A small prosthetics workshop fits people whose leg ends above the knee, one wearer at a time. The rigid sockets it makes from plaster casts stop fitting as the thigh shrinks or changes shape, and then a new one has to be made. It needs an adjustable above-knee socket: the part of the prosthesis that grips the thigh and carries the knee below it.

The prosthetist sets the socket to the limb with ordinary hand tools. The wearer tightens, loosens and removes it alone, by hand, sitting or standing, and must be able to let go of the tension at once. The wearer already has a locking gel liner, and the knee or pylon is a standard one. The socket is worn all day, in sweat and rain, and whatever lies against the limb is washed. There is no charger to rely on.

| Need | Target or limit |
|---|---|
| Volume | 40 a year, each to order |
| Wearer | up to 125 kg; 1470 N along the limb in gait, also leaning by 10° |
| Pull in swing | 150 N |
| Life | 3 million steps |
| Mass | at most 1.6 kg |
| Tip of the lower connector to end of limb | at most 55 mm |
| Slope of the inside, all round the thigh | adjustable over at least 12° |
| Height of front and back support | adjustable by at least 30 mm, without tools |
| Tightening | steps of at most 5 mm, with a hand torque of 0.8 N m |
| Below | male pyramid for a four-screw receiver, rated to ISO 10328 P6 |
| Liner | 8 mm pin, serrated every 3 mm, on an M10 stud |
| Making cost | about €3,000 each |

## Design

**What the wearer does to it**

I start from 125 kg × 9.81 × 1.2 = 1470 N. Standing straight, this is easy. Leaning by 10° is not: 1470 × sin 10° = 255 N pushes sideways, high on the thigh, and it comes back with every step. So the walls are beams in fatigue. For 7075 aluminium at three million steps I allow about 200 MPa, holes included.

A laminated shell would be lighter, but its slope is fixed, and a changed limb means a new cast. I choose separate walls on a hub, drawn together by cables. Four walls, with one in front, would leave one at the back to take the whole 255 N. Five, at 72°, give a pair there. I size each of that pair for 176 N, since 2 × 176 × cos 36° = 285 N. The single front wall is sized for 212 N, and the side walls and cables take the rest. Five also leaves a gap at the back for a release button.

**55 mm between connector and limb**

The connector is a bought titanium pyramid on an M36 × 1.5 thread. One milled in one piece with the hub would save a joint, but would need its own rating. The hub's top is already 38.5 mm above the pyramid's tip. A liner lock in its own housing, under an 8 mm cushion, would have some 8 mm left. So the hub itself is the lock. A 2 mm steel shuttle slides under two lips of the hub, and a spring holds its 9 mm hole 1.5 mm off centre, so it stands 1 mm deep over a tooth of the pin. At 150 N the tooth bears on 6.7 mm², or 22 MPa. The teeth are conical on the way in, so donning needs no hand. The limb ends about 49 mm above the tip.

**Slope**

Each strut pivots on a 6 mm pin, 35 mm from the limb's axis. With the upper cuff at its highest, the front load has a lever of 283 mm: 212 × 0.283 = 60 N m at the root. Clamping the fork by friction, at 5 mm radius and a coefficient of 0.2 on two faces, would take 60 / (2 × 0.2 × 0.005) = 30 kN. That is no task for such a joint. Instead two opposed M8 thrust screws bear on a V in the end of the hub's lug. One is slackened, the other follows, and both tight leave no play. Their range is 0 to 15°, ended by metal. The lower screw has its shortest lever, 8.3 mm, at 0°: 60 / 0.0083 = 7.2 kN. On the bare lug its flat, 15.7 mm², would press with 460 MPa, close to the alloy's yield of about 500. So a plate of hardened stainless steel, 1.5 mm thick, is glued into the lug under it, and spreads the thrust over some 44 mm²: 164 MPa. The upper screw only clamps: 4 N m / (0.2 × 8 mm) = 2.5 kN, or 160 MPa, which the bare lug bears.

**Beams that change length**

The hub, strut cores and stays are milled from 7075. Carbon laminate would suit the stays, but it needs moulds and lay-up, and neither fits the cost at 40 a year.

The front stay is 20 mm wide and carries two cuffs. At the lowest hole of the middle ladder the moment is 212 × 0.158 = 33 N m. With 10 mm of thickness, and the hole and bevels taken off, I get about 160 MPa. At 8 mm it would pass 240. Above the middle cuff's holes it thins to 6.5 mm. Each cuff has a stepped pin whose collar stands 2.2 mm deep in a hole. A 3.2 mm slot joins the holes, so the collar bears only beside it. If one cuff takes 300 N along the limb, that is 300 / ((4.7 − 3.2) × 2.2) = 91 MPa. A push on the cuff's button frees it. The middle cuff travels 40 mm and the upper one 35, in steps of 5.

At the back the upper half of each strut slides out with its stay and panel. A clamp screw would need a tool. Two sprung latches, pinched from outside, need none, and lock every 10 mm over 40. They take only thrust. The bending goes through the stay's T-shaped tail, which runs under the lips of the core's channel with 48 mm still engaged at full length. There, at the channel's mouth, 176 × 0.179 = 31.5 N m act on 171 mm³: 184 MPa.

**Six reels with the same works**

A geared reel would pull harder, but has more parts, six times over. I drive a 17 mm drum directly. With 1.6 mm coated cable, 0.8 N m gives 0.8 / 0.0093 = 86 N on the empty drum and 64 N on the full one. Eighteen ratchet teeth make a click 2π × 12.5 / 18 = 4.4 mm at most. Pulling the knob out by 2.4 mm lifts three dogs from the spool and lets the cable run. A wire hairpin keeps the knob in or out. Spool and pawl disc are acetal, and the ratchet's teeth are milled into the aluminium housing.

Four reels sit on the cuffs and two on the rear panels. Each upper cable ends in a panel. Each middle dial winds both ends of one lace, which runs through the panel and out of the slider, so both spans pull alike at any length, with half the dial's force each. The rear dials close the hoop across the back. Ceramic trumpet guides keep the bends gentle where cables leave. The cuffs' wings turn on 3 mm pins behind sponge bands, so that they follow the thigh as the cable draws them in.

**Shells and padding**

Apart from the acetal pieces, there are 23 different plastic shapes. As mouldings that is 23 tools for 40 sockets, so all are sintered from PA12. This allows the covers' undercut soles and the hollow wings. Pads are closed-cell foam on hook and loop: they peel off for washing, and they hide the screws. A quarter of the weight, 367 N, goes to the limb's end. The cushion is only 58 mm across, so five wedge pads carry its bowl out to the struts.

**Putting it together**

The pyramid is tightened to 100 N m with thread locker and keyed by three dowels. Shuttle and spring go in, and the cup shuts them in. Each lug gets its steel plate. Each strut is set on its lug, with its screws and pin, and the cover slides up over the pin's ends. The cuffs close round the stay from both sides, and the wings, with their reels already built, are pinned on. Cables are threaded while the panels' bases are off. For service, the pads come off first.

**Check against the brief**

- Volume: met. No plastic piece needs a mould.
- 1470 N and the lean: not met yet. The sums leave no reserve: the rear stay stands at 184 MPa against 200, and I expect local peaks in the strut cores just above 200. The strut cores and stays must be thickened until the sums hold for ISO 10328 P6 loads with the strength of anodised metal, and those for the pyramid's joint to the hub, whose collar lifts at 140 N m of bending, and for the lugs, pins and thrust screws, so far done for gait only, must hold for them too; only 0.14 kg is left for this and the common handle.
- Swing, 150 N: met by sums. The shuttle bends at about 145 MPa; its soft 420 steel yields at about 345 and bears some 260 in fatigue.
- 3 million steps: not met yet, with those peaks; then to be tested.
- Mass: not shown yet. 1.25 kg is my estimate from sockets of this kind, and the modelled pieces add up to about 1.46. Both are under 1.6, before the frame grows and the common handle is added; the sum must be redone with both, and the socket weighed.
- Connector to limb: met, 49 mm.
- Slope: met, 15°.
- Support height: met, with 35 mm at the upper cuff and 40 elsewhere.
- Tightening: steps met, 4.4 mm at worst. Whether 64 to 86 N a dial grips every thigh is to be tested on a dummy limb, as is the fit.
- Letting go at once: not met yet. Each of the six knobs has to be pulled, with about 25 N when its cable is tight. One guarded handle, in reach sitting or standing, must free all six; simply linked they would take 6 × 25 = 150 N, so its leverage has to be worked out, and so has a link that follows knobs which turn, and move with wings, cuffs and sliders.
- Taking it off alone: not shown yet. A push of 1.5 mm on the button at the back frees the liner's pin, but a seat may cover it. If a sitting wearer can't reach it in a trial, the button must move to another gap.
- Pyramid: met as a bought, rated part. The rating does not cover the frame. Struts and stays this slender would not bear the ISO 10328 test loads; they are sized for gait only. A stumble goes beyond gait, so the stronger frame must pass that test before anyone walks on it.
- Liner pin: met. The 8 mm pin runs in an 8.2 mm hole of the hub, and the 2 mm shuttle fits between teeth 3 mm apart.
- Sweat and washing: to be tested. Sweat would pit bare 7075 and 6061, so all the milled aluminium is anodised, the stays dark and the rest clear. This costs some fatigue strength, which the 200 MPa don't count yet. The dowels under the cup and the cables' stops are stainless.
- Cost: not costed. All pieces and the work must be priced against the €3,000 before release. The bought pyramid and screws, sintered shells, milled stays and the common reel serve it.

Two more trade-offs. The feet stand close round the pyramid, so two of the receiver's screws need a stubby key. And acetal pawls creep: I expect them to lose about half their strength after a day under load. That leaves 3.4 of 6.8 N m, four times the hand's 0.8, but what gait adds to the cables' pull is still to be worked out, and the pawls thickened if it is more.

The model that follows has neither the stronger frame nor the common handle yet. No wearer should get the socket until both are in it, and they and the protection from sweat are tested.

design.py (build123d, millimetres) builds the pieces and their assembly, and ends with product, the parts list, where each made piece names the folder of its shop programs. Its other words: bodies: what moves as one, the first standing still; joins: how the copies of a body hold; joints: a tree, each at 0 in the pose drawn; stops: copies that meet at the end of a range; loops: pins that close a linkage; springs: their two ends; cables: drawn only; order: each copy with the way it comes from, and how far; show: about six seconds of the product at work; stands: false if it is held, hung or bolted down; mounted: what a wall, door or bench holds; bends: pressed aside as the other moves; carries: the load of its use; yearly: how many are made in a year; spec: the ratings, loads, sizes and flows of such a product; drives: what moves each axis. Part 1 of 3:

FILE: design.py
"""An adjustable socket for a leg that ends above the knee.

Five struts pivot on a hub with a prosthetic pyramid. The front strut carries a stay with two cuffs, the
two rear struts slide out and carry a panel each, and six ratchet dials draw cables round the thigh.
It hangs on the pin of a locking gel liner, by a shuttle lock in the hub.
Left and right are the wearer's, who faces -y. In struts and cuffs, y points outward and z up the limb;
in dial blocks and panels, z points outward and is 0 at the face.
"""
import functools
import math
from types import SimpleNamespace as Sizes

from build123d import *


# Pyramid adapter: the prosthetic industry's male pyramid for a four-screw receiver, with flanks at 15 degrees on a dome of R25.
PYRAMID_TIP, PYRAMID_CORNER, PYRAMID_EDGE, PYRAMID_TAPER, PYRAMID_H, PYRAMID_ROOT, PYRAMID_TURN = 18, 2.5, 0.8, 15, 12.5, 1.5, 45
DOME_R, DOME_APEX, DIMPLE_D, DIMPLE_DEPTH = 25, 11.8, 10, 0.7
PLUG_D, PLUG_PITCH, PLUG_TOP, PLUG_HOLLOW = 36, 1.5, 29.5, (25, 19.5)
# Its collar is screwed against the hub with 100 N m and strong thread locker: 16 kN, which lift at 140 N m of bending. Three hardened
# dowels, whose holes are carried on into the plug once it is tight, key it against ISO 10328's 50 N m of torsion
PYRAMID_COLLAR, DOWEL_D, DOWEL_L, DOWEL_R, DOWEL_PLAY = 2, 3, 12, 14.8, 0.02

# Hub
STRUT_COUNT = 5
PITCH = 360 / STRUT_COUNT
HUB_BOTTOM, HUB_RING_R, HUB_DECK, HUB_FLAT, HUB_FLAT_HALF = 20, 19.5, 33, 26, 12.4
VALLEY_R, VALLEY_FILLET = 28, 4
POCKET_R, POCKET_L, POCKET_W, POCKET_FLOOR = 23, 15, 6, 28
PIVOT_R, PIVOT_Z = 35, 30
HUB_TOP, STAR_R, STAR_FILLET = 38.5, 22, 10  # the lugs run on as a star of ribs under the cup
BORE_THREAD, BORE_TOP, HUB_EYE_D = 30.5, 33, 24  # for the pyramid
LUG_W, LUG_END, LUG_BOTTOM, LUG_SLOPE, LUG_FILLET = 16, 12.5, -11.8, 6.6, 2  # from the pivot
HORN_Y, HORN_TOP = 3.5, 12.5  # each lug's end rises in a horn, which gives the counter screw its lever
NOTCH_AT, NOTCH_ANGLES = (6.5, 1.4), (14, -30)  # the V in a lug's end, on whose two faces the screws bear
LUG_PLATE_T, LUG_PLATE_AT = 1.5, 4  # the hardened plate under the angle screw, which begins so far below the V's corner
PIN_D, PIN_L, PIN_PLAY = 6, 24, 0.03
CUP_R, CUP_T, CUP_GAP, CUP_SCREW_R, CUP_THREAD, CUP_CORE = 28, 2, 0.3, 22, 5, (2.5, 6)
CUSHION_D, CUSHION_T, CUSHION_RIM, CUSHION_EDGE, CUSHION_DISH_R = 58, 8, 9.5, 1, 260

# Liner lock. The gel liner's serrated pin, on the trade's M10 stud, clicks down through a sprung shuttle that slides under two lips of
# the hub, and carries the prosthesis in swing. The button between the two rear struts centres the shuttle's hole and frees it
LINER_PIN = Sizes(d=8, root=5.8, pitch=3, lands=(1.1, 0.4), teeth=range(-3, 2), tip=(3, 4.5), collar=(17, 1.2), stud=(10, 8))
LINER_PIN_PLAY, LINER_PIN_SINK, LINER_PIN_OUT = 0.1, 1.5, 24  # under the shuttle; as the cushion gives; until it is clear
LOCK_D, LOCK_NECK, LOCK_GUIDE_D, LOCK_GUIDE_L = 20, 10, 8.2, 3  # the hub's boss, and the floor under it
SHUTTLE = Sizes(w=15, t=2, hole=9, lead_in=1, travel=1.5, stem=3, ends=(-17, 55), corner=1)
SHUTTLE_SPRING = Sizes(wire=0.4, outer=2.8, coils=9, free=9.8, fitted=7.5)
FUNNEL_D, FUNNEL_OUTER, FUNNEL_TOP, RIDGE_W, RIDGE_TOP = 15, 23.2, 46, 6.6, 43  # of the cup
RELEASE_D, RELEASE_L, RELEASE_SEAT, RELEASE_GLUE = 12, 7, 5, 0.2

# Struts, from the pivot
FLARE_MAX = 15
HEEL_Z, HEEL_HALF, SOLE_T, SOLE_SLOPE, EAR_R, EAR_T = -14, 24.5, 2, 35, 4.5, 1.5
KNUCKLE_R, FOOT_TOP, FORK_W, NECK_Y, NECK_FILLET, ROOT_FILLET = 7, 9, 24, 6.5, 3, 3
FORK_GAP = 16.2
SHELF_TOP, SHELF_HALVES, SHELF_RADII = 14.5, (10, 16), (4, 6.2)  # on the foot, round the counter screw's thread
# The shelf's front is a ramp at 45 degrees, which leads the blade's pull into the fork; behind a stay it runs on as a gusset
GUSSET_TOP, GUSSET_HALVES, RAMP_BLENDS = 24, (10.5, 19), (6, 11)
CORE_Y, BLADE_Y, BLADE_R, FLAT_Y = 24.5, 20.4, 140, 17
CROWN_Y, CROWN_R, EDGE_R = 31, 85, 1
HEAD_Y, REAR_HEAD_Y, HEAD_ROOM_D = 21.5, 17.3, 8.2  # top of the cover screws, and their counterbore
SLOT_Z, SLOT_W, SLOT_H, SLOT_R, BEZEL_WALL, BEZEL_Y, BEZEL_T = 2, 18.5, 7.2, 2.4, 0.6, 28.3, 2.4
INSERT_IN, INSERT_OUT, INSERT_HALVES, INSERT_H, INSERT_SUNK = 20, 29, (17.5, 21.5), 3, 1
# Two opposed M8 thrust screws set a strut's flare, and clamp it free of play when both are tight, to 4 N m at most. Each ends in a
# ball that swivels by 9 degrees, so that its flat lies on the lug; their levers are 8 to 14 mm
THRUST_SIZES = dict(d=8, pitch=1.25, length=12, key=4, ball=5.5, flat=1.6)
THRUST = {"angle": Sizes(**THRUST_SIZES, x=-3.9, tilt=22.5, face=NOTCH_ANGLES[0]),
          "counter": Sizes(**THRUST_SIZES, x=3.9, tilt=-21.5, face=NOTCH_ANGLES[1])}
PAD_T, PAD_LOW, PAD_SIDE, PAD_OVER, PAD_CORNERS = 8, 22, 3, 5, (7, 13, 20)
# A foot pad is a wedge that carries the cushion's bowl on to the strut's pad
FOOT_PAD_Y, FOOT_PAD_HALVES, FOOT_PAD_T, FOOT_PAD_LEDGE = (-5, 8, 12.2), (16, 21), (10, 17.5), 12.5
HORN_ROOM = (17, 0, 6.6, 3.2)  # under it, as (width, y, height, corner)
REAR_PAD_T, UNDERLAY_T, UNDERLAY_L = 5, 4, 35  # the slider's underlay runs out from beneath the rear pad
# A stay lies in a channel on the limb's side of its core, and leans on a web behind it, given as (half width, y of its back).
FRONT = Sizes(flare=13, half=26.3, tops=(78, 78), corner=11, crown=(32, 70), flat=16.5, screws=[(-17.5, 69), (17.5, 69)],
              stay_screws=[(-5, 40), (5, 40)], windows=[], web=(13, 29.6), hollows=[(x, 9, 10, 63) for x in (-19, 19)],
              rails=(18.3, 10, 0, 64))
SIDE = Sizes(flare=6, half=27.4, tops=(68, 54.5), corner=11, crown=(CROWN_Y, CROWN_R), flat=None, screws=[(0, 36), (0, 52)],
             windows=[(14, 9, 27, 52), (-14, 9, 27, 52), (14.7, 16, 42, 61), (-14.7, 16, 42, 52)], web=None,
             hollows=[(14, 19, 10, 60), (-14, 19, 10, 52), (0, 20, 11, 31)])
REAR = Sizes(flare=7.5, half=25, tops=(51, 51), corner=0, crown=(32, CROWN_R), flat=FLAT_Y, screws=[(-20.8, 45), (20.8, 45)], windows=[],
             web=(16.5, 29), hollows=[(-19.3, 7.5, 10, 40), (0, 28, 10, 48), (19.3, 7.5, 10, 40)], rails=(20, 6.6, 0, 40.5))
SLIDER = Sizes(half=25, tops=(110, 110), corner=3, crown=REAR.crown, flat=FLAT_Y, web=REAR.web, hollows=[(0, 28, 55, 100)],
               screws=[(side * x, z) for x, z in ((20.8, 79), (21.2, 105.5)) for side in (-1, 1)])
SEAM = 0.6
SLIDER_PORT = (21.6, 96)
WEB_LOW, CHANNEL_LOW, CHANNEL_CORNER = 8.5, SHELF_TOP, 4.2
# The rear core's channel runs on as a tongue inside the slider; it steps down where the slider's floor begins
TONGUE_TOP, TONGUE_STEP, TONGUE_Y, TONGUE_FILLET, TONGUE_CORNER = 101, 70, 18.7, 3, 1.5
WEB_WINDOWS = [(0, 15, 72, 92)]
SLIDER_FLOOR_LOW, SLIDER_WINDOW, SLIDER_LACE_X, SLIDER_LACE_R = 74, (0, 24, 84, 101), 17.8, 5
RAIL_POCKET_Y = 19  # the floor of the pockets in a core's rails
WINDOW_R, COVER_WALL = 3.5, 1.5  # lightening of blades and covers
HEEL_HOLLOWS = [(-17, 11.5, -11, 8.5), (0, 19.5, -11, -3.8), (17, 11.5, -11, 8.5)]
# Pockets in a foot, by the y of their floor, as (x, width, low, high); one reaches in under the counter screw
FOOT_POCKETS = {floor: [*[(side * x, width, low, 6.5) for side in (-1, 1)], (10, 14.5, low, -2.6)]
                for floor, x, width, low in ((19.5, 16.2, 12.9, -15), (16.7, 14.9, 10.3, -10.6), (14, 13.5, 7.5, -10.6))}
FOOT_POCKET_R = 2.7

# The tab in each edge of a slider is the end of a latch. A pinch of 6 N on both rocks their teeth out of the tongue's notches
TAB_Z, TAB_Y, TAB_T, TAB_OUT, TAB_GAP = (75.5, 90.5), 21.4, 2.8, 1.8, 0.4
# A latch rocks on the boss of a cover screw. Its tooth's flanks are arcs about that boss, so that no load works it out
LATCH_AT, LATCH_BOSS, LATCH_SWING, LATCH_PLAY, LATCH_WALL, LATCH_CORNER = SLIDER.screws[1], 5.4, 7.5, 0.1, 1.3, 1.05
LATCH_TOOTH, LATCH_BITE, LENGTH_MAX, LENGTH_PITCH = (22.4, 26.1), 2.6, 40, 10
LATCH_SPRING = Sizes(wire=0.4, outer=2.8, coils=7, free=7.9, fitted=6, at=(17.7, 86.5))

# Stays
STAY_W, STAY_CORNER, STAY_FIT, STAY_PLAY, STAY_BEND_R = 20, 5, 0.05, 0.2, 40
# The front stay is 10 mm thick behind its bevelled edges as far as the middle cuff goes, and 6.5 mm above
FRONT_STAY_Y, FRONT_STAY_T, FRONT_STAY_THIN, FRONT_STAY_BEVEL, FRONT_STAY_LOW = 27, 10, 6.5, 3, 34
FRONT_BEND_Z, FRONT_BENDS, FRONT_BEND_SPAN = 81, (5.5, 8.2), 116
FRONT_STAY_TAIL, FRONT_STAY_FULL = 4.5, 74  # it grows from its tail up to this z, and thins again into the second bend
REAR_STAY_T, REAR_STAY_ROOT, REAR_STAY_FACE, REAR_STAY_Y, TIP_W = 5.5, 6.2, 25.5, 23, 12
# Inside its strut the rear stay is a thicker T without holes, whose flanges run under the lips of the core's channel
TAIL_W, TAIL_T, TAIL_LOW, TAIL_FULL, TAIL_CORNER, FLANGE_T, FLANGE_PLAY = 24, 7, 13, 56, 6.5, 3.4, 0.1
EAR_AT, EAR_W, EAR_FILLET = (13.2, 105.6), 6, 1.6  # by these two ears it is screwed to the slider
STOP_SCREW_Z, STOP_SCREW_L, STOP_HEAD, STOP_SLOT_W = 24, 5, 5.7, 14  # its head runs in a slot of the web, and ends the travel
HEIGHT_LADDER = Sizes(hole=4.8, slot=3.2, pitch=5, end=4.5)
LADDER_RUNOUT = 14  # the middle ladder lies in a plain groove, which keeps its holes away from the stretched face
STAY_PAD_Z = (117, 186)

# Cuffs, from the middle of the face
# The stay's thickness and groove, the depth of the keeper's back, the places of lock pin and springs, the tenon's (inner y, end x), the
# length of the keeper's screws
# The upper pin lies low, so that even at the lowest setting the stay's rounded tip stays 4 mm under the brim of the pad
THICK, STAY_DEPTH, GAP_ANGLE, FLAT_LEAD, CUFF_PAD_T, CENTRE_PAD_T = 13, 4.7, 10, 3, 6, 5
MIDDLE = Sizes(along=61.5, high=29, half=19, sag=1.5, band=5, seam=(58, -22.5), droop=3, angle=43, skew=3.5,
               inner=19.5, outer=18.5, highs=(34.5, 45), corner=13, knob=9, pad=(6.5, 8), boss=(19, 31, 5.5, 1.3), groove=(4, 9, 1.5, 7),
               screws=[(x, s * y) for x, y in ((-14, 30), (9, 35.5)) for s in (1, -1)], heights=(-20, 20),
               wound=[(1, 20), (1, -20)], anchors=[], stay=FRONT_STAY_T, sunk=2, back=18, pin=0, tenon=(20, -2),
               springs=[(3.2, 8.5), (3.2, -8.5)], keeper_screw=10, hollow=4.2, rib=3.2)
UPPER = Sizes(along=58, high=24, half=22.5, sag=1.8, band=8, seam=(63, -25), droop=4, angle=52, skew=6,
              inner=24, outer=21, highs=(24, 25), corner=10, knob=-3, pad=(8.5, 7), boss=None, groove=None,
              screws=[(x, s * y) for x, y in ((-18.5, 18.5), (13.5, 17.5)) for s in (1, -1)], heights=(-10, 25),
              wound=[(1, 0)], anchors=[], stay=FRONT_STAY_THIN, sunk=0, back=14.5, pin=-11, tenon=(7, 0),
              springs=[(4.2, -6.6), (3.2, -0.8)], keeper_screw=6, hollow=7.6, rib=1.6)
BLOCK_SEAM = 0.5
# Two arms of a wing cross the seam as a tenon, under the block's near screws: a tight cable puts 7 MPa in them
TENON_TOP, TENON_PLAY, TENON_FILLET = -5, 0.3, 1.5
WING_WALL, WING_ROOT, WING_RIB_Z = 2.5, 4, 6.5  # a wing is hollow from so far past its band, but for two ribs
HINGE_DEPTH, HINGE_R, HINGE_L, HINGE_MIDDLE, HINGE_PLAY, HINGE_PIN = 9.8, 3.2, 40, 19.4, 0.3, (3, 0.3)  # behind a band
KEEPER_DEPTH, KEEPER_SCREW, KEEPER_REACH, KEEPER_HEAD, CENTRE_HOLLOW_L = 8, (4, 14), 3.3, 6.2, 19
FLEX_RANGE = (-10, 20)
BUTTON_W, BUTTON_L, BUTTON_R, BUTTON_TOP, BUTTON_RIM, BUTTON_DISH = 15.5, 29.5, 5.2, 3.2, 3, 0.3
BUTTON_BACK, BUTTON_TRAVEL, BUTTON_SEAT, BUTTON_BOSS = -1, 2.6, 2, (6.6, 1)
BUTTON_SPRING = Sizes(wire=0.4, outer=4.5, coils=3.5, free=7.8)  # four of them: 8 N at rest, 18 N to unlock
# A lock pin's M2.5 stud is screwed into an insert of its button, until its shoulder is tight
LOCK_PIN = Sizes(neck=3, collar=4.7, collar_l=2.2, tail=8, stud=2.5, stud_l=3, relief=(1.8, 0.7), insert=3.5, socket=(2, 2))

# Rear panels, from the dial
PANEL = Sizes(along=240, toe=21, outer=25, top=43, bottom=-47, shoulder=-31, waist=-41, foot=16, corner=16, knob=55,
              screws=[(s * x, y) for x, y in ((13, 33.5), (12.5, -17.5)) for s in (1, -1)])
CUFF_PORTS_Y, PANEL_PAD_T = (23, -20), 8
NOSE_BEVELS, NOSE_LIP = (4, 4.8), -5.3  # of frame and cover: the cover slopes down over the frame's lower end, to this lip
BACK_PORT_Y, PANEL_LACE_X, PANEL_LACE_R, LACE_W = 7, 13, 8.5, 3
NOSE_DEPTH, NOSE_HALF, NOSE_TOP, NOSE_FILLET, NOSE_SCREWS, HOOD_T = 10.5, 7.5, -23, 1.5, (-36, -28.5), 3.8  # the stay's seat
FRAME_RELIEF, NOSE_RIB = 2, (3, 7)  # a frame's face is sunk under its cover, but for a rib (x, width) round the stay's screws

# Dials
PLATE_T, RECESS_D, RECESS_DEPTH, LEDGE_D = 2.5, 31, 1.3, 24.8
PLATE_RELIEF, PLATE_RIM = 1.2, 3  # the hollow inside a cover or base
KNOB_D, KNOB_BACK, KNOB_FACE = 30, -1, 1.2
GRIP_L, GRIP_WAIST, GRIP_LOW, GRIP_TOP, HOLLOW_R, HOLLOW_BLEND, HOLLOW_UNDERCUT = 36, 12, 0.6, 8, 38, 2, 2.6
# Reels
WALL, BLOCK_RIM, RING_D, SPIGOT_D, SPOOL_ROOM_D, REEL_FLOOR = 2, 1.5, 33, 30.6, 27, -12
TEETH, TOOTH_TIP, TOOTH_ROOT, TOOTH_FILLET, TOOTH_RAMP, RATCHET_FLOOR = 18, 14, 15.2, 0.8, 15, -4.7
POST_D, POST_BORES, COLLAR_D = 8.9, (5, 7), 12
STEM_D, STEM_END, STEM_FLANGE, STEM_STUD, STEM_SOCKET, PULL = 4.85, -12.7, (6.8, 1), 4, (2.5, 2.5), 2.4
# A wire hairpin clicks into one of two grooves of the stem with about 7 N, so that the knob stays in, or stays out
DETENT_Z, DETENT_D, DETENT_FLOOR, DETENT_RAMP = -4.1, 4.2, 0.4, 40
HAIRPIN_WIRE, HAIRPIN_OVER, HAIRPIN_FREE, HAIRPIN_ROOM = 1, 3, 1, (7.8, 1.1)
# The dogs taper by a little less than their friction: they stay in under load, and a pull of about 25 N frees a tight dial
DOGS, DOG_D, DOG_DRAFT, DOG_R, DOG_ANGLE, DOG_ROOT, DOG_END, DOG_HOLES, CLUTCH_DEPTH = 3, 4.5, 8, 9.7, -83, -2.3, -6.5, (4.6, 4), 2.1
SPOOL_D, DRUM_D, SPOOL_BORE, SPOOL_Z = 26.4, 17, 9, (-11.9, -10.7, -6.5, -4.8)  # three layers of two turns: 400 mm of cable
PAWL_Z, PAWL_T, PAWL_HUB, PAWL_TIP, PAWL_W, PAWL_L, PAWL_ANGLE = -4.65, 2, 8.6, (14.15, 0.1), (1.3, 1.9), 14, 35
LOBE_HALVES = (31, 24)  # degrees, at the hub and at the rim
BOSS_D, BOSS_H, DIAL_SCREW_L = 7, 4, 10
DEFLECTOR_R, DEFLECTOR_AT, WAY_W, WAY_START, WAY_TOP, FULL_SPOOL_R = 5, (3, 6.1), 4.5, 10, -5.7, 12

# Cables
CABLE_D, PORT_Z, PORT_D, PORT_DEPTH = 1.6, -7.6, 4, 2.6
GUIDE_GLUE, GUIDE_L, GUIDE_BORE, GUIDE_FLANGE, GUIDE_FLARE, GUIDE_THROAT, GUIDE_RIM = 0.06, 2, 2, 6, 4.2, 1.5, 0.5
GUIDE_SWEEPS = {"Cable guide": 60, "Wide cable guide": 85}  # the wide ones, at the cuffs and across the back
STOP_D, STOP_L = 5.2, 5.5
NIPPLE_D, NIPPLE_L, NIPPLE_R, NIPPLE_HOLE, NIPPLE_SLOT = 3, 7, 6.5, 3.1, 2  # sunk under the drum's surface

# M3 fastenings and printed fits
M3, M3_CLEAR, M3_HEAD, M3_INSERT_D, M3_ROOM, PLAY = 3, 3.4, 6.72, 4, 0.5, 0.2
LEAD_IN = 0.3  # chamfer on seats, spigots and shaft ends
JIG_POINT = 118  # of the drills in jigs

CUT, KEEP = Mode.SUBTRACT, Mode.INTERSECT
STANDING = (Align.CENTER, Align.CENTER, Align.MIN)
FAR = 300
LEFT, RIGHT = -1, 1
OUTWARD = Plane((0, 0, 0), (-1, 0, 0), (0, 1, 0)).location  # lays z along a strut's y, and y along its z
INWARD = Plane((0, 0, 0), (1, 0, 0), (0, -1, 0)).location
OVER = Rot(180, 0, 0)


def sin(degrees):
    return math.sin(math.radians(degrees))


def cos(degrees):
    return math.cos(math.radians(degrees))


def tan(degrees):
    return math.tan(math.radians(degrees))


def polar(radius, degrees):
    return radius * cos(degrees), radius * sin(degrees)


# ---------------------------------------------------------------- shared sketches and features


def outline(corners, plane=Plane.XY):
    """A polygon through (x, y) or (x, y, radius)."""
    with BuildSketch(plane) as sketch:
        Polygon(*[corner[:2] for corner in corners], align=None)
        for x, y, radius in (corner for corner in corners if len(corner) > 2 and corner[2]):
            fillet(sketch.vertices().sort_by_distance((x, y, 0))[0], radius)
    return sketch.sketch


def both_sides(corners):
    """The right half of an outline, and its mirror image."""
    return [*corners, *[(-x, *rest) for x, *rest in reversed(corners)]]


def oblong(width, length, radius, plane=Plane.XY):
    with BuildSketch(plane) as sketch:
        RectangleRounded(width, length, radius)
    return sketch.sketch


def slab(sketch, low, high, mode=Mode.ADD):
    """Extrudes a sketch that lies in XY from one height to another."""
    extrude(Pos(0, 0, low) * sketch, high - low, dir=(0, 0, 1), mode=mode)


def through(sketch, mode):
    extrude(sketch, FAR, both=True, mode=mode)


def block(xs, ys, zs, mode=Mode.ADD):
    with Locations((sum(xs) / 2, sum(ys) / 2, sum(zs) / 2)):
        Box(abs(xs[1] - xs[0]), abs(ys[1] - ys[0]), abs(zs[1] - zs[0]), mode=mode)


def rod(diameter, low, high, mode=Mode.ADD):
    with Locations((0, 0, low)):
        Cylinder(diameter / 2, high - low, align=STANDING, mode=mode)


def turn(corners, mode=Mode.ADD):
    """Revolves a half section of (radius, z) about z."""
    revolve(outline(corners, Plane.XZ), Axis.Z, mode=mode)


def countersink(depth, above=0.5, head=M3_HEAD, clear=M3_CLEAR):
    """Seat and clearance hole for an ISO 10642 screw whose head ends at z = 0."""
    with Locations((0, 0, (clear - head) / 2)):
        Cone(clear / 2, head / 2 + above, (head - clear) / 2 + above, align=STANDING, mode=CUT)
    rod(clear, -depth, 0, CUT)


def mouth(diameter, size=LEAD_IN):
    """The lead-in of a hole that goes down from z = 0."""
    with Locations((0, 0, -size)):
        Cone(diameter / 2, diameter / 2 + size, size, align=STANDING, mode=CUT)


def insert_hole(depth):
    """For a heat-set insert and its screw, which reach this deep."""
    rod(M3_INSERT_D, -depth - M3_ROOM, 0, CUT)


def drilled(diameter, depth, point=140):
    """A blind hole down from z = 0, with the drill's point."""
    rod(diameter, -depth, 0, CUT)
    with Locations(Pos(0, 0, -depth) * OVER):
        Cone(diameter / 2, 0, diameter / 2 / tan(point / 2), align=STANDING, mode=CUT)


def hexagon(across, plane=Plane.XY):
    with BuildSketch(plane) as sketch:
        RegularPolygon(across / 2, 6, major_radius=False)
    return sketch.sketch


def coil_spring(sizes):
    with BuildPart() as coil:
        rod(sizes.outer, 0, sizes.fitted)
        rod(sizes.outer - 2 * sizes.wire, 0, sizes.fitted, CUT)
    return coil.part


def corner_edges(sheet, thickness):
    return sheet.edges().filter_by(GeomType.LINE).filter_by(lambda edge: abs(edge.length - thickness) < 0.1 * thickness)


def mirrored(piece):
    with BuildPart() as other:
        add(mirror(piece, Plane.YZ, mode=Mode.PRIVATE))
    return other.part


# ---------------------------------------------------------------- hub


STRUT_TURNS = [Rot(0, 0, 180 + k * PITCH) for k in range(STRUT_COUNT)]
GAP_TURNS = [Rot(0, 0, k * PITCH) for k in range(STRUT_COUNT)]
CUP_SCREWS = [tuple((STRUT_TURNS[k] * Pos(0, CUP_SCREW_R)).position)[:2] for k in (1, 4)]
DOWELS = [tuple((STRUT_TURNS[k] * Pos(0, DOWEL_R)).position)[:2] for k in (0, 2, 3)]
DOWEL_LOW = HUB_TOP - CUP_GAP - DOWEL_L
LOCK_TOP, SHUTTLE_ROOF, LOCK_ROOM_D = PIVOT_Z + HORN_TOP, HUB_TOP + SHUTTLE.t + PLAY, LOCK_D + 2 * PLAY
SHUTTLE_SEAT = Pos(0, SHUTTLE.ends[0] - SHUTTLE_SPRING.fitted, HUB_TOP + SHUTTLE_SPRING.outer / 2 + PLAY / 2) * OUTWARD  # of its spring
RELEASE_PLACE = Pos(0, SHUTTLE.ends[1], HUB_TOP + SHUTTLE.t / 2) * OUTWARD


def cheeks(width):
    """The two faces of a lug or fork, on the pin's axis; z points out."""
    return [Rot(0, side * 90, 0) * Pos(0, 0, width / 2) for side in (RIGHT, LEFT)]


def slope_z(y, distance):
    """Height of the slant under a foot or lug that passes the pivot at this distance."""
    return -(distance + y * sin(SOLE_SLOPE)) / cos(SOLE_SLOPE)


def slope_y(z, distance):
    return -(distance + z * cos(SOLE_SLOPE)) / sin(SOLE_SLOPE)


def hub_underside():
    """The dish round the pyramid and the slant under the lugs, as (radius, z)."""
    return [(HUB_RING_R, HUB_BOTTOM), (VALLEY_R, PIVOT_Z + slope_z(VALLEY_R - PIVOT_R, LUG_SLOPE), VALLEY_FILLET),
            (PIVOT_R + slope_y(LUG_BOTTOM, LUG_SLOPE), PIVOT_Z + LUG_BOTTOM)]


def five_arms(root):
    arm = both_sides([*root, (LUG_W / 2, PIVOT_R + LUG_END)])
    return outline([(*tuple((spin * Pos(x, y)).position)[:2], *rest) for spin in STRUT_TURNS for x, y, *rest in arm])


def hub_plan():
    return five_arms([(HUB_FLAT_HALF, HUB_FLAT), (LUG_W / 2, HUB_FLAT, LUG_FILLET)])


def hub_star():
    return five_arms([(LUG_W / 2, STAR_R, STAR_FILLET)])


def notch():
    """Seen along the pin, as (y, z) from the pivot."""
    (y, z), reach = NOTCH_AT, -3 * LUG_BOTTOM
    return outline([(y, z), *[(y + reach * tan(abs(angle)), z - math.copysign(reach, angle)) for angle in NOTCH_ANGLES]], Plane.YZ)


def hub_pocket():
    """An oblong with a round floor, between two lugs."""
    with BuildPart() as pocket:
        with BuildSketch():
            with Locations((0, POCKET_R)):
                SlotOverall(POCKET_L, POCKET_W)
        extrude(amount=POCKET_FLOOR - POCKET_W / 2)
        with Locations((0, POCKET_R, POCKET_FLOOR - POCKET_W / 2)):
            Cylinder(POCKET_W / 2, POCKET_L - POCKET_W, rotation=(0, 90, 0))
            with GridLocations(POCKET_L - POCKET_W, 0, 2, 1):
                Sphere(POCKET_W / 2)
    return pocket.part


def make_hub():
    rim, bottom = PIVOT_R + 2 * LUG_END, PIVOT_Z + LUG_BOTTOM
    lugs = [spin * Pos(0, PIVOT_R, PIVOT_Z) for spin in STRUT_TURNS]
    with BuildPart() as hub:
        turn([(0, HUB_BOTTOM), *hub_underside(), (rim, bottom), (rim, HUB_DECK), (0, HUB_DECK)])
        through(hub_plan(), KEEP)
        slab(hub_star(), HUB_DECK, PIVOT_Z + HORN_TOP)
        rod(2 * (PIVOT_R + HORN_Y), HUB_TOP, FAR, CUT)
        rod(LOCK_D, HUB_TOP, LOCK_TOP)
        for width, top in ((SHUTTLE.w + 2 * PLAY, SHUTTLE_ROOF), (LOCK_NECK, LOCK_TOP)):
            block((-width / 2, width / 2), (-LOCK_D, LOCK_D), (HUB_TOP, top), CUT)
        with Locations(*GAP_TURNS):
            add(hub_pocket(), mode=CUT)
        for lug in lugs:
            extrude(lug * notch(), LUG_W / 2, both=True, mode=CUT)
        with Locations(*[lug * notch_face(THRUST["angle"]) for lug in lugs]):
            block((-LUG_W, LUG_W), (LUG_PLATE_AT, 2 * LUG_END), (-LUG_PLATE_T, LUG_PLATE_T), CUT)
        with Locations(*lugs), Locations(*cheeks(LUG_W)):
            rod(PIN_D, -LUG_W, 0, CUT)
            mouth(PIN_D)
        rod(PLUG_D, 0, BORE_THREAD, CUT)
        rod(PLUG_D - PLUG_PITCH, 0, BORE_TOP, CUT)
        rod(HUB_EYE_D, 0, HUB_TOP - LOCK_GUIDE_L, CUT)
        with Locations((0, 0, HUB_TOP)):
            rod(LOCK_GUIDE_D, -LOCK_GUIDE_L, 0, CUT)
            mouth(LOCK_GUIDE_D)
        with Locations(*DOWELS):
            rod(DOWEL_D + DOWEL_PLAY, BORE_TOP, HUB_TOP, CUT)
        with Locations(*[(x, y, HUB_TOP) for x, y in CUP_SCREWS]):
            drilled(*CUP_CORE)
            rod(M3, -CUP_THREAD, 0, CUT)
    return hub.part


COLLAR_LOW = HUB_BOTTOM - PYRAMID_COLLAR
DOME_RIM = math.sqrt(DOME_R**2 - (DOME_APEX + DOME_R - COLLAR_LOW) ** 2)


def make_pyramid():
    tip, (hollow, floor) = PYRAMID_TIP / 2 - PYRAMID_EDGE, PLUG_HOLLOW
    with BuildPart() as pyramid:
        loft([oblong(side, side, PYRAMID_CORNER, Plane.XY.offset(z))
              for z in (0, PYRAMID_H + 1) for side in [PYRAMID_TIP - 2 * z * tan(PYRAMID_TAPER)]], ruled=True)
        turn([(0, 0), (tip, 0), (tip + DOME_R, DOME_R), (0, DOME_R)], KEEP)
        with BuildSketch(Plane.XZ) as dome:
            with BuildLine():
                plug = Polyline((DOME_RIM, COLLAR_LOW), (HUB_RING_R - LEAD_IN, COLLAR_LOW), (HUB_RING_R, COLLAR_LOW + LEAD_IN),
                                (HUB_RING_R, HUB_BOTTOM), (PLUG_D / 2, HUB_BOTTOM), (PLUG_D / 2, PLUG_TOP - 1),
                                (PLUG_D / 2 - 1, PLUG_TOP), (0, PLUG_TOP), (0, DOME_APEX))
                RadiusArc(plug @ 1, plug @ 0, -DOME_R)
            make_face()
        revolve(dome.sketch, Axis.Z)
        fillet(pyramid.faces().filter_by(GeomType.SPHERE)[0].edges().filter_by(lambda edge: edge.bounding_box().max.Z < PYRAMID_H + 1),
               PYRAMID_ROOT)
        turn([(0, floor - 3), (hollow / 2, floor + 1, 4), (hollow / 2, PLUG_TOP), (0, PLUG_TOP)], CUT)
        with Locations(OVER):
            drilled(DIMPLE_D, DIMPLE_DEPTH)
        with Locations(*[Rot(0, 0, -PYRAMID_TURN) * Pos(x, y) for x, y in DOWELS]):
            rod(DOWEL_D + DOWEL_PLAY, DOWEL_LOW, PLUG_TOP, CUT)
    return pyramid.part


def ridge_outline(play=0):
    """Over the shuttle's spring and stem; it runs out at the back."""
    front = SHUTTLE_SEAT.position.Y - WALL - play
    with BuildSketch() as ridge:
        with Locations((0, front + CUSHION_D)):
            SlotOverall(2 * CUSHION_D, RIDGE_W + 2 * play, rotation=90)
    return ridge.sketch


def make_distal_cup():
    """A lid on the hub, whose skirt closes the gaps of the star. Its funnel leads the liner's pin in, and ends the shuttle's travel."""
    stem, coil, nose = SHUTTLE.stem / 2 + PLAY, SHUTTLE_SPRING.outer / 2 + PLAY, SHUTTLE.ends[0]
    with BuildPart() as cup:
        turn([(0, HUB_DECK + CUP_GAP), (CUP_R, HUB_DECK + CUP_GAP), (CUP_R, HUB_TOP + CUP_T, EDGE_R), (0, HUB_TOP + CUP_T)])
        slab(ridge_outline(), HUB_TOP, RIDGE_TOP)
        rod(2 * CUP_R, 0, FAR, KEEP)
        rod(FUNNEL_OUTER, HUB_TOP, FUNNEL_TOP)
        slab(offset(hub_star(), CUP_GAP, mode=Mode.PRIVATE), 0, HUB_TOP, CUT)
        rod(2 * (CUP_R - CUP_T), 0, HUB_TOP, CUT)
        rod(LOCK_ROOM_D, 0, LOCK_TOP, CUT)
        with Locations(Pos(0, 0, HUB_TOP) * OVER):
            mouth(LOCK_ROOM_D, 2 * LEAD_IN)
        with Locations((0, 0, FUNNEL_TOP)):
            rod(LOCK_NECK, -FUNNEL_TOP, 0, CUT)
            mouth(LOCK_NECK, (FUNNEL_D - LOCK_NECK) / 2)
        block((-stem, stem), (nose - SHUTTLE.travel - PLAY, FAR), (0, SHUTTLE_ROOF), CUT)
        block((-coil, coil), (SHUTTLE_SEAT.position.Y, nose + PLAY), (HUB_TOP, HUB_TOP + 2 * coil), CUT)
        with Locations(*[(x, y, HUB_TOP + CUP_T) for x, y in CUP_SCREWS]):
            countersink(CUP_T)
    return cup.part


def cushion_section():
    """A shallow bowl with a soft rim, which overhangs the cup."""
    with BuildSketch(Plane.XZ) as section:
        add(outline([(0, 0), (CUSHION_D / 2, 0), (CUSHION_D / 2, CUSHION_RIM), (0, CUSHION_RIM)]))
        with Locations((0, CUSHION_T + CUSHION_DISH_R)):
            Circle(CUSHION_DISH_R, mode=CUT)
        chamfer(section.vertices().sort_by_distance((CUSHION_D / 2, CUSHION_RIM, 0))[0], CUSHION_EDGE)
    return section.sketch


def make_cushion():
    with BuildPart() as cushion:
        revolve(cushion_section(), Axis.Z)
        rod(FUNNEL_OUTER + 2 * PLAY, 0, FAR, CUT)
        slab(ridge_outline(PLAY), 0, RIDGE_TOP - HUB_TOP - CUP_T, CUT)
    return cushion.part


def shuttle_outline():
    """The two arcs of its head meet the wall of the cup's room, one at each end of its travel."""
    with BuildSketch() as blank:
        Circle(LOCK_ROOM_D / 2)
        with Locations((0, SHUTTLE.travel)):
            Circle(LOCK_ROOM_D / 2, mode=KEEP)
        Rectangle(SHUTTLE.w, FAR, mode=KEEP)
        fillet(blank.vertices(), SHUTTLE.corner)
        with Locations((0, sum(SHUTTLE.ends) / 2)):
            RectangleRounded(SHUTTLE.stem, SHUTTLE.ends[1] - SHUTTLE.ends[0], LEAD_IN)
    return blank.sketch


def make_shuttle():
    with BuildPart() as shuttle:
        slab(shuttle_outline(), 0, SHUTTLE.t)
        with Locations((0, SHUTTLE.travel, SHUTTLE.t)):
            rod(SHUTTLE.hole, -SHUTTLE.t, 0, CUT)
            mouth(SHUTTLE.hole, SHUTTLE.lead_in)
    return shuttle.part


def make_shuttle_spring():
    return coil_spring(SHUTTLE_SPRING)


def make_release_button():
    """The end of the shuttle's stem is the origin."""
    with BuildPart() as cap:
        rod(RELEASE_D, -RELEASE_SEAT, RELEASE_L - RELEASE_SEAT)
        fillet(cap.edges().filter_by(GeomType.CIRCLE), EDGE_R)
        with Locations((0, 0, -RELEASE_SEAT)):
            Box(SHUTTLE.stem + RELEASE_GLUE, SHUTTLE.t + RELEASE_GLUE, RELEASE_SEAT, align=STANDING, mode=CUT)
        chamfer(cap.faces().sort_by(Axis.Z)[0].inner_wires()[0].edges(), 2 * LEAD_IN)
    return cap.part


def make_liner_pin():
    """Each tooth slides the shuttle aside with its cone, and hangs under it by its square shoulder."""
    pin, collar = LINER_PIN, FUNNEL_TOP + LINER_PIN_SINK
    (neck, crest), (tip, point), (across, thick), (stud, reach) = pin.lands, pin.tip, pin.collar, pin.stud
    rim, root = pin.d / 2, pin.root / 2
    shoulders = [HUB_TOP - LINER_PIN_PLAY + k * pin.pitch for k in pin.teeth]
    teeth = [corner for z in shoulders for corner in ((rim, z), (root, z), (root, z + neck), (rim, z + pin.pitch - crest))]
    low = shoulders[0] - crest
    with BuildPart() as plunger:
        turn([(0, low - point), (tip / 2, low - point), (rim, low), *teeth, (rim, collar), (0, collar)])
        slab(hexagon(across), collar, collar + thick)
        rod(stud, collar + thick, collar + thick + reach)
    return plunger.part


def thrust_screw(screw):
    """Headless, with its nose closed round a ball; the ball's centre is the origin."""
    radius, ball, nose = screw.d / 2, screw.ball / 2, -screw.ball / 10
    end = nose + screw.length
    with BuildPart() as body:
        turn([(0, nose), (ball + 0.2, nose), (radius, 1), (radius, end - 0.6), (radius - 0.6, end), (0, end)])
        Sphere(ball + 0.01, mode=CUT)
        slab(hexagon(screw.key), end - screw.key, end, CUT)
    return body.part


def thrust_ball(screw):
    with BuildPart() as ball:
        Sphere(screw.ball / 2)
        split(bisect_by=Plane.XY.offset(-screw.flat))
    return ball.part


def make_lug_plate():
    """It spreads the angle screw's thrust, and ends flush with the lug's underside. The V's corner is the origin."""
    end = (NOTCH_AT[1] - LUG_BOTTOM) / cos(NOTCH_ANGLES[0])
    side = [(LUG_PLATE_AT, 0), (end, 0), (end - LUG_PLATE_T * tan(NOTCH_ANGLES[0]), -LUG_PLATE_T), (LUG_PLATE_AT, -LUG_PLATE_T)]
    with BuildPart() as plate:
        extrude(outline(side, Plane.YZ), LUG_W / 2, both=True)
    return plate.part


def make_pivot_pin():
    with BuildPart() as pin:
        rod(PIN_D - PIN_PLAY, 0, PIN_L)
        chamfer(pin.edges().filter_by(GeomType.CIRCLE), 0.4)
    return pin.part


# ---------------------------------------------------------------- struts


FOOT_Z = HEEL_Z + SOLE_T
CHANNEL_W, TAIL_BACK, FLANGE_Y = STAY_W + 2 * STAY_FIT, REAR_STAY_FACE - TAIL_T, REAR_STAY_FACE - FLANGE_T
FRONT.floor, REAR.floor = FRONT_STAY_Y, REAR_STAY_FACE
RAIL_X = REAR.web[0] + PLAY


def screw_axis(screw, hand=1):
    """A thrust screw's line, where it passes the middle of the slot; z points out."""
    return Pos(hand * screw.x, BEZEL_Y + BEZEL_T / 2, SLOT_Z) * Rot(screw.tilt - 90, 0, 0)


def notch_face(screw):
    """The face of the lug on which a thrust screw bears; z points out."""
    return Pos(0, *NOTCH_AT) * Rot(screw.face - 90, 0, 0)


def screw_depth(screw, flare):
    """How far inside the slot the centre of its ball lies at this flare."""
    slot = (notch_face(screw).inverse() * Rot(-flare, 0, 0) * screw_axis(screw)).position
    return (slot.Z - screw.flat) / cos(screw.tilt - flare - screw.face)


def thread_depth(screw):
    """From the slot to where the tapped hole has run out into the fork."""
    return (BEZEL_Y + BEZEL_T / 2 - LUG_END) / cos(screw.tilt) + screw.d / 2 * abs(tan(screw.tilt)) + 1


def blade_outline(strut, low=None):
    foot = (HEEL_HALF, HEEL_Z) if low is None else (strut.half, low)
    return outline([(-foot[0], foot[1]), foot, (strut.half, strut.tops[0], strut.corner), (-strut.half, strut.tops[1], strut.corner)],
                   Plane.XZ)


def core_outline(strut):
    if strut is not REAR:
        return blade_outline(strut)
    (half, _), seam = REAR.web, REAR.tops[0]
    return outline(both_sides([(HEEL_HALF, HEEL_Z), (REAR.half, seam), (half, seam, TONGUE_FILLET), (half, TONGUE_TOP, TONGUE_CORNER)]),
                   Plane.XZ)


def strut_plan(fork=FORK_W):
    """Seen along the strut: the fork, and the sides that open at 45 degrees to the blade."""
    wide = FORK_W / 2 + CORE_Y - NECK_Y
    return [(fork / 2, -2 * KNUCKLE_R), (fork / 2, NECK_Y + (fork - FORK_W) / 2, NECK_FILLET), (wide, CORE_Y), (wide, 2 * CROWN_Y)]


def foot_side():
    """Seen along the pin: the knuckle and the slant under it, as (y, z)."""
    return [(slope_y(FOOT_Z, KNUCKLE_R), FOOT_Z), (-KNUCKLE_R, slope_z(-KNUCKLE_R, KNUCKLE_R))]


def above_foot(strut):
    """Seen from the limb, as (x, z): all that lies over the foot and its shelf or gusset."""
    (high, (top, base)), (convex, concave) = (GUSSET_TOP, GUSSET_HALVES) if strut.flat else (SHELF_TOP, SHELF_HALVES), SHELF_RADII
    return outline(both_sides([(top, high, convex), (base, FOOT_TOP, concave), (3 * base, FOOT_TOP), (3 * base, FAR / 2)]), Plane.XZ)


RAMP_Y = LUG_END - SHELF_TOP + FOOT_TOP  # where the ramp leaves the top of the foot


def above_ramp(strut):
    """Seen along the pin, as (y, z): all that lies over the fork and the ramp."""
    face, (low, high) = strut.flat or FLAT_Y, RAMP_BLENDS
    return outline([(-FAR, FOOT_TOP), (RAMP_Y, FOOT_TOP, low), (face, FOOT_TOP + face - RAMP_Y, high), (face, FAR), (-FAR, FAR)], Plane.YZ)


def limb_room(strut):
    """It leaves the face toward the limb, which is flat behind a stay and else hollow, and ends in a fillet on the foot."""
    with BuildPart() as room:
        extrude(above_foot(strut), strut.flat or CORE_Y, dir=(0, 1, 0))
        if not strut.flat:
            with Locations(Pos(0, BLADE_Y - BLADE_R) * Rot(0, 0, -90)):
                rod(2 * BLADE_R, 0, FAR, KEEP)
        fillet([edge for edge in room.edges() if edge.bounding_box().min.Y > LUG_END and (edge @ 0.5).Z < GUSSET_TOP + 1], ROOT_FILLET)
        through(above_ramp(strut), Mode.ADD)
    return room.part


TONGUE_RUNOUT = math.sqrt(ROOT_FILLET**2 - (ROOT_FILLET - TONGUE_Y + FLAT_Y) ** 2)  # of the blend from the flat face down to the tongue


def tongue_room():
    low = TONGUE_STEP + TONGUE_RUNOUT - ROOT_FILLET
    return outline([(0, low), (TONGUE_Y, low, ROOT_FILLET), (TONGUE_Y, FAR), (0, FAR)], Plane.YZ)


def cover_screws(strut):
    return [Pos(x, REAR_HEAD_Y if strut.flat == FLAT_Y else HEAD_Y, z) * INWARD for x, z in strut.screws]


def cover_inserts(strut):
    return [Pos(x, CORE_Y, z) * INWARD for x, z in strut.screws]


def stay_screws():
    """Through the front core's web, into tapped holes of the stay's tail."""
    return [Pos(x, FRONT.web[1], z) * OUTWARD for x, z in FRONT.stay_screws]


def ear_screws():
    """Through a slider's floor, into the tapped ears of its stay."""
    return [Pos(side * EAR_AT[0], FLAT_Y, EAR_AT[1]) * INWARD for side in (LEFT, RIGHT)]


def on_core(x, width, low, high, corner=WINDOW_R):
    """An oblong in the core's outer face."""
    return Pos(x, CORE_Y, (low + high) / 2) * OUTWARD * oblong(width, high - low, corner)


def blade_windows(strut):
    return [on_core(*window) for window in strut.windows]

def web_outline(strut):
    return on_core(0, 2 * strut.web[0], WEB_LOW, TONGUE_TOP if strut is REAR else strut.tops[0], TONGUE_CORNER)


def channel_outline(wider=0):
    return on_core(0, CHANNEL_W + 2 * wider, CHANNEL_LOW - wider, TONGUE_TOP + STAY_W, CHANNEL_CORNER + wider)


def flange_slot():
    return channel_outline((TAIL_W - STAY_W) / 2)


def web_windows():
    """The first is the stop screw's slot."""
    slot = (0, STOP_SLOT_W, STOP_SCREW_Z - STOP_HEAD / 2 - 1, STOP_SCREW_Z + LENGTH_MAX + STOP_HEAD / 2)
    return [on_core(*window) for window in (slot, *WEB_WINDOWS)]


def rail_pockets(strut):
    x, *sizes = strut.rails
    return [on_core(side * x, *sizes, FOOT_POCKET_R) for side in (LEFT, RIGHT)]


def tooth_band(play, corner):
    """The right latch's tooth, or with play its notch, as (x, z): a piece of a ring about the pivot."""
    (inner, outer), floor = LATCH_TOOTH, REAR.web[0] - LATCH_BITE
    with BuildSketch() as band:
        with Locations(LATCH_AT):
            Circle(outer + play)
            Circle(inner - play, mode=CUT)
        add(outline([(floor, 0), (LATCH_AT[0] - 1, 0), (LATCH_AT[0] - 1, LATCH_AT[1]), (floor, LATCH_AT[1])]), mode=KEEP)
        fillet(band.vertices().sort_by(Axis.X)[:2], corner)
    return band.sketch


def on_edges(y):
    """Lays what is drawn as (x, z) for the right edge on both edges of a strut."""
    return [Pos(0, y) * INWARD, Pos(0, y) * OUTWARD]


def tongue_notches():
    return [place * Pos(0, z) * tooth_band(LATCH_PLAY, LATCH_CORNER)
            for place in on_edges(TAB_Y - PLAY) for z in range(0, LENGTH_MAX + 1, LENGTH_PITCH)]


def foot_pockets():
    return [([on_core(*pocket, FOOT_POCKET_R) for pocket in pockets], floor) for floor, pockets in FOOT_POCKETS.items()]


def strut_core(strut):
    crest = FOOT_TOP - KNUCKLE_R
    with BuildPart() as core:
        with BuildSketch(Plane.YZ) as side:
            with BuildLine():
                edge = Polyline((crest, FOOT_TOP), (crest, FAR / 2), (CORE_Y, FAR / 2), (CORE_Y, FOOT_Z), foot_side()[0],
                                polar(KNUCKLE_R, 270 - SOLE_SLOPE))
                RadiusArc(edge @ 1, (-KNUCKLE_R, 0), KNUCKLE_R)
                RadiusArc((-KNUCKLE_R, 0), edge @ 0, FOOT_TOP)
            make_face()
        extrude(side.sketch, 2 * HEEL_HALF, both=True)
        through(core_outline(strut), KEEP)
        through(outline(both_sides(strut_plan())), KEEP)
        add(limb_room(strut), mode=CUT)
        block((-FORK_GAP / 2, FORK_GAP / 2), (-2 * KNUCKLE_R, LUG_END), (HEEL_Z, SHELF_TOP), CUT)  # its floor is the stop both ways
        for window in blade_windows(strut):
            extrude(window, FOOT_TOP - CORE_Y, mode=CUT)
        for pockets, floor in foot_pockets():
            for pocket in pockets:
                extrude(pocket, floor - CORE_Y, mode=CUT)
        with Locations(*cheeks(FORK_W)):
            rod(PIN_D, -FORK_W, 0, CUT)
            mouth(PIN_D)
        for screw in THRUST.values():
            with Locations(screw_axis(screw)):
                rod(screw.d, -thread_depth(screw), 0, CUT)
        if strut.web:
            extrude(web_outline(strut), strut.web[1] - CORE_Y)
            extrude(Pos(0, strut.floor - CORE_Y) * channel_outline(), -CORE_Y, mode=CUT)
            for pocket in rail_pockets(strut):
                extrude(pocket, RAIL_POCKET_Y - CORE_Y, mode=CUT)
        with Locations(*cover_screws(strut)):
            countersink(CROWN_Y - FLAT_Y)
            if strut is not REAR:
                rod(HEAD_ROOM_D, 0.5, PAD_T, CUT)
        if strut is FRONT:
            with Locations(*stay_screws()):
                countersink(FRONT_STAY_T)
        if strut is REAR:
            through(tongue_room(), CUT)
            extrude(Pos(0, REAR.floor - CORE_Y) * flange_slot(), -FLANGE_T - FLANGE_PLAY, mode=CUT)
            for window in web_windows():
                extrude(window, CROWN_Y, mode=CUT)
            for gap in tongue_notches():
                extrude(gap, CROWN_Y, dir=(0, 1, 0), mode=CUT)
    return core.part


def make_front_core():
    return strut_core(FRONT)


@functools.cache
def make_left_core():
    return strut_core(SIDE)


def make_right_core():
    return mirrored(make_left_core())


def make_rear_core():
    return strut_core(REAR)


def slider_port(side):
    return Pos(side * SLIDER.half, *SLIDER_PORT) * Rot(0, side * 90, 0)


def slider_outline():
    """Its two rails reach down beside the tongue to the rear core's shoulders."""
    seam = REAR.tops[0]
    return outline(both_sides([(RAIL_X, SLIDER_FLOOR_LOW, TONGUE_FILLET), (RAIL_X, seam, TONGUE_FILLET), (SLIDER.half, seam),
                               (SLIDER.half, SLIDER.tops[0], SLIDER.corner)]), Plane.XZ)


def slider_channel():
    """Room for the tongue and the stay, which opens into a round bend at each port: the lace turns up the stay here."""
    (_, z), top, lace, inside = SLIDER_PORT, SLIDER.tops[0] + STAY_W, SLIDER_LACE_X + CABLE_D / 2, SLIDER.half - WALL
    low = z - 2 * CABLE_D + 0.5
    return outline(both_sides([(RAIL_X, 0), (RAIL_X, low), (inside, low, 1.6), (inside, z + CABLE_D / 2),
                               (lace, z + CABLE_D / 2, SLIDER_LACE_R - CABLE_D / 2), (lace, top)]), Plane.XZ)


def ear_seats():
    """Two posts on the slider's floor, beside the stay."""
    with BuildSketch() as posts:
        with Locations(*[(side * EAR_AT[0], EAR_AT[1]) for side in (LEFT, RIGHT)]):
            Circle(EAR_W / 2)
    return Pos(0, TAIL_BACK) * OUTWARD * posts.sketch


def swung(x, z, angle):
    """Where a point of the right latch goes as it rocks."""
    return tuple((Pos(LATCH_AT) * Rot(0, 0, angle) * Pos(x - LATCH_AT[0], z - LATCH_AT[1])).position)[:2]


def latch_room():
    """The right latch's pocket, as (x, z). Its outer wall stops the latch, and a ledge at its top seats the spring."""
    wall, out, (seat, z) = SLIDER.half - LATCH_WALL, SLIDER.half + EAR_W, LATCH_SPRING.at
    low, high, ledge, inside = TAB_Z[0] - TAB_GAP, TAB_Z[1] + 2.5 * TAB_GAP, z - LATCH_SPRING.outer, RAIL_X - 4 * LATCH_CORNER
    with BuildSketch() as room:
        add(outline([(inside, REAR.tops[0] - EAR_W), (wall, REAR.tops[0] - EAR_W), (wall, low), (out, low), (out, high),
                     (seat, high, LATCH_CORNER), (seat, ledge), (inside, ledge)]))
        with Locations(LATCH_AT):
            Circle(LATCH_BOSS / 2, mode=CUT)
    return room.sketch


def latch_outline():
    """The tab, the eye, and the arm that reaches down to the tooth."""
    (low, high), out, inside, wall = TAB_Z, SLIDER.half + TAB_OUT, RAIL_X + PLAY, SLIDER.half - LATCH_WALL
    (seat, z), slot, foot = LATCH_SPRING.at, LATCH_SPRING.outer + 2 * PLAY, LATCH_AT[1] - LATCH_TOOTH[1] - 1
    back = seat + 2 * LATCH_CORNER
    with BuildSketch() as latch:
        add(outline([(inside + 0.5, foot), swung(wall, foot, -LATCH_SWING), (swung(wall, low, -LATCH_SWING)[0], low, LATCH_CORNER),
                     (out, low, LATCH_CORNER), (out, high, LATCH_CORNER), (back, high, 0.5), (back, z - slot, LATCH_CORNER),
                     (inside, LATCH_AT[1] + 2, 2)]))
        with Locations(LATCH_AT):
            Circle(LATCH_TOOTH[1], mode=KEEP)
        add(tooth_band(0, LATCH_CORNER + LATCH_PLAY))
        fillet(latch.vertices().sort_by_distance((inside, LATCH_AT[1] - LATCH_TOOTH[0], 0))[0], 0.8)
        with Locations(LATCH_AT):
            Circle((LATCH_BOSS + LATCH_PLAY) / 2, mode=CUT)
        with Locations((seat, z)):
            RectangleRounded(2 * LATCH_SPRING.fitted, slot, 0.8, mode=CUT)
    return latch.sketch


def make_latch():
    with BuildPart() as latch:
        slab(latch_outline(), -TAB_T / 2, TAB_T / 2)
    return latch.part


def make_latch_spring():
    return coil_spring(LATCH_SPRING)


def make_slider_core():
    with BuildPart() as core:
        extrude(Pos(0, FLAT_Y) * slider_outline(), CORE_Y - FLAT_Y, dir=(0, 1, 0))
        extrude(Pos(0, TAIL_BACK) * slider_channel(), CORE_Y, dir=(0, 1, 0), mode=CUT)
        through(on_core(*SLIDER_WINDOW), CUT)
        extrude(ear_seats(), FLANGE_Y - TAIL_BACK)
        for place in on_edges(TAB_Y):
            extrude(place * latch_room(), CORE_Y, dir=(0, 1, 0), mode=CUT)
        for side in (LEFT, RIGHT):
            with Locations(slider_port(side)):
                drilled(PORT_D, PORT_DEPTH, JIG_POINT)
        with Locations(*cover_screws(SLIDER), *ear_screws()):
            countersink(CORE_Y - FLAT_Y)
    return core.part


def heel_outline(grow=0):
    with BuildSketch() as heel:
        inner, outer = INSERT_HALVES
        Polygon(*both_sides([(inner, INSERT_IN), (outer, INSERT_IN + outer - inner), (outer, CROWN_Y)]), align=None)
        with Locations((0, CROWN_Y - CROWN_R)):
            Circle(CROWN_R - CROWN_Y + INSERT_OUT, mode=KEEP)
        fillet(heel.vertices(), 1)
        if grow:
            offset(amount=grow)
    return heel.sketch


def crown(strut, inset=0):
    top, radius = strut.crown
    with BuildSketch() as section:
        Polygon(*both_sides([(radius / 2, -top), (radius / 2, 2 * top)]), align=None)
        with Locations((0, top - radius)):
            Circle(radius - inset, mode=KEEP)
    return section.sketch


def round_crown(cover):
    fillet(cover.faces().filter_by(GeomType.CYLINDER).sort_by(SortBy.AREA)[-1].edges(), EDGE_R)


def cover_hollows(strut):
    """They leave an even wall under the crown, between ribs."""
    with BuildPart() as hollows:
        for hollow in strut.hollows + HEEL_HOLLOWS * (strut is not SLIDER):
            extrude(on_core(*hollow), CROWN_Y)
        through(crown(strut, COVER_WALL), KEEP)
    return hollows.part


def cut_cover_inside(strut, top=FAR):
    if strut.web:
        half, back = strut.web
        block((-half - PLAY, half + PLAY), (CORE_Y, back + PLAY), (WEB_LOW - PLAY, top), CUT)
    with Locations(*cover_inserts(strut)):
        insert_hole(3)


def strut_cover(strut):
    """A crowned shell whose sole wraps under the foot, and whose two ears keep the pivot pin in; it slides on from below."""
    toe = polar(KNUCKLE_R, 270 - SOLE_SLOPE)[0] + 1
    lip = (toe, slope_z(toe, KNUCKLE_R))
    tip = (lip[0] - SOLE_T * sin(SOLE_SLOPE), lip[1] - SOLE_T * cos(SOLE_SLOPE))
    side = [lip, foot_side()[0], (CORE_Y, FOOT_Z), (CORE_Y, FAR / 2), (2 * CROWN_Y, FAR / 2), (2 * CROWN_Y, HEEL_Z),
            (slope_y(HEEL_Z, KNUCKLE_R + SOLE_T), HEEL_Z, 3), (*tip, EDGE_R)]
    ear = [lip, (EAR_R, slope_z(EAR_R, KNUCKLE_R)), (EAR_R, EAR_R, EAR_R - 0.5), (-EAR_R, EAR_R, EAR_R - 0.5), (-EAR_R, toe, EAR_R)]
    clear = KNUCKLE_R + 2 * PLAY
    relief = [(-KNUCKLE_R, slope_z(-KNUCKLE_R, clear)), (slope_y(FOOT_Z, clear), FOOT_Z), (LUG_END, FOOT_Z), (0, 0)]
    with BuildPart() as cover:
        extrude(outline(side, Plane.YZ), 2 * HEEL_HALF, both=True)
        through(blade_outline(strut), KEEP)
        through(outline(both_sides(strut_plan(FORK_W + 2 * (PLAY + EAR_T)))), KEEP)
        through(crown(strut), KEEP)
        round_crown(cover)
        for hand in (LEFT, RIGHT):
            extrude(Pos(hand * (FORK_W / 2 + PLAY)) * outline(ear, Plane.YZ), EAR_T, dir=(hand, 0, 0))
        extrude(outline(relief, Plane.YZ), FORK_GAP / 2, both=True, mode=CUT)  # clears the hub's lug
        slab(heel_outline(0.1), HEEL_Z, HEEL_Z + INSERT_SUNK, CUT)
        slot = Pos(0, BEZEL_Y, SLOT_Z) * OUTWARD
        extrude(slot * oblong(SLOT_W + 0.2, SLOT_H + 0.2, SLOT_R + 0.1), CROWN_Y, mode=CUT)
        extrude(slot * oblong(SLOT_W - 2 * BEZEL_WALL, SLOT_H + 6, 1), CORE_Y - BEZEL_Y, mode=CUT)  # room for the keys
        add(cover_hollows(strut), mode=CUT)
        cut_cover_inside(strut)
    return cover.part


def make_front_cover():
    return strut_cover(FRONT)


@functools.cache
def make_left_cover():
    return strut_cover(SIDE)


def make_right_cover():
    return mirrored(make_left_cover())


def make_rear_cover():
    return strut_cover(REAR)


def make_slider_cover():
    with BuildPart() as cover:
        extrude(Pos(0, CORE_Y) * blade_outline(SLIDER, REAR.tops[0] + SEAM), CROWN_Y, dir=(0, 1, 0))
        through(crown(SLIDER), KEEP)
        round_crown(cover)
        add(cover_hollows(SLIDER), mode=CUT)
        cut_cover_inside(SLIDER, TONGUE_TOP + 2 * PLAY)
        extrude(Pos(0, CORE_Y) * OUTWARD * offset(rear_stay_outline(), PLAY, mode=Mode.PRIVATE), REAR_STAY_FACE + PLAY - CORE_Y,
                dir=(0, 1, 0), mode=CUT)
        with Locations(*ear_screws()):
            rod(M3_CLEAR, -DIAL_SCREW_L - 2 * M3_ROOM, 0, CUT)  # clears their tips
    return cover.part


def make_heel_insert():
    with BuildPart() as heel:
        slab(heel_outline(), -INSERT_H, INSERT_SUNK)
        fillet(heel.faces().sort_by(Axis.Z)[0].edges(), 0.7)
    return heel.part


def make_slot_bezel():
    """Lines the slot through which a hex key reaches the two thrust screws."""
    with BuildPart() as bezel:
        slab(oblong(SLOT_W, SLOT_H, SLOT_R), 0, BEZEL_T)
        through(oblong(SLOT_W - 2 * BEZEL_WALL, SLOT_H - 2 * BEZEL_WALL, SLOT_R - BEZEL_WALL), CUT)
    return bezel.part


def foot_pad_outline():
    (near, ridge, far), (narrow, wide) = FOOT_PAD_Y, FOOT_PAD_HALVES
    return outline(both_sides([(narrow, near, 4), (wide, ridge - 3, 8), (wide, far, 3)]))


def horn_room():
    width, near, _, corner = HORN_ROOM
    return Pos(0, near + width) * oblong(width, 2 * width, corner)


def foot_pad_side():
    """Its back lies on the ramp, and its ledge reaches under the strut's pad."""
    (near, ridge, far), (low, high) = FOOT_PAD_Y, FOOT_PAD_T
    return [(near, 0), (RAMP_Y, 0, RAMP_BLENDS[0]), (far, far - RAMP_Y), (far, FOOT_PAD_LEDGE), (ridge, FOOT_PAD_LEDGE), (ridge, high),
            (near, low)]


def make_foot_pad():
    with BuildPart() as pad:
        slab(foot_pad_outline(), 0, FOOT_PAD_T[1])
        through(outline(foot_pad_side(), Plane.YZ), KEEP)
        slab(horn_room(), 0, HORN_ROOM[2], CUT)
    return pad.part


def pad_section(centre, radius, thickness, start, end, run=0):
    """A curved sheet seen along the limb, from one angle off y to another, with a straight run at its end."""
    def at(r, angle, on=0):
        return centre[0] + r * sin(angle) + on * cos(angle), centre[1] + r * cos(angle) - on * sin(angle)

    with BuildSketch() as section:
        with BuildLine():
            for r in (radius, radius - thickness):
                ThreePointArc(at(r, start), at(r, (start + end) / 2), at(r, end))
                if run:
                    Line(at(r, end), at(r, end, run))
            Line(at(radius, start), at(radius - thickness, start))
            Line(at(radius, end, run), at(radius - thickness, end, run))
        make_face()
    return section.sketch


def strut_pad_roll(strut):
    """Centre, outer radius, thickness and angles of a strut's pad."""
    angle = math.degrees((strut.half + PAD_SIDE) / BLADE_R)
    return (0, BLADE_Y - BLADE_R), BLADE_R, PAD_T, -angle, angle
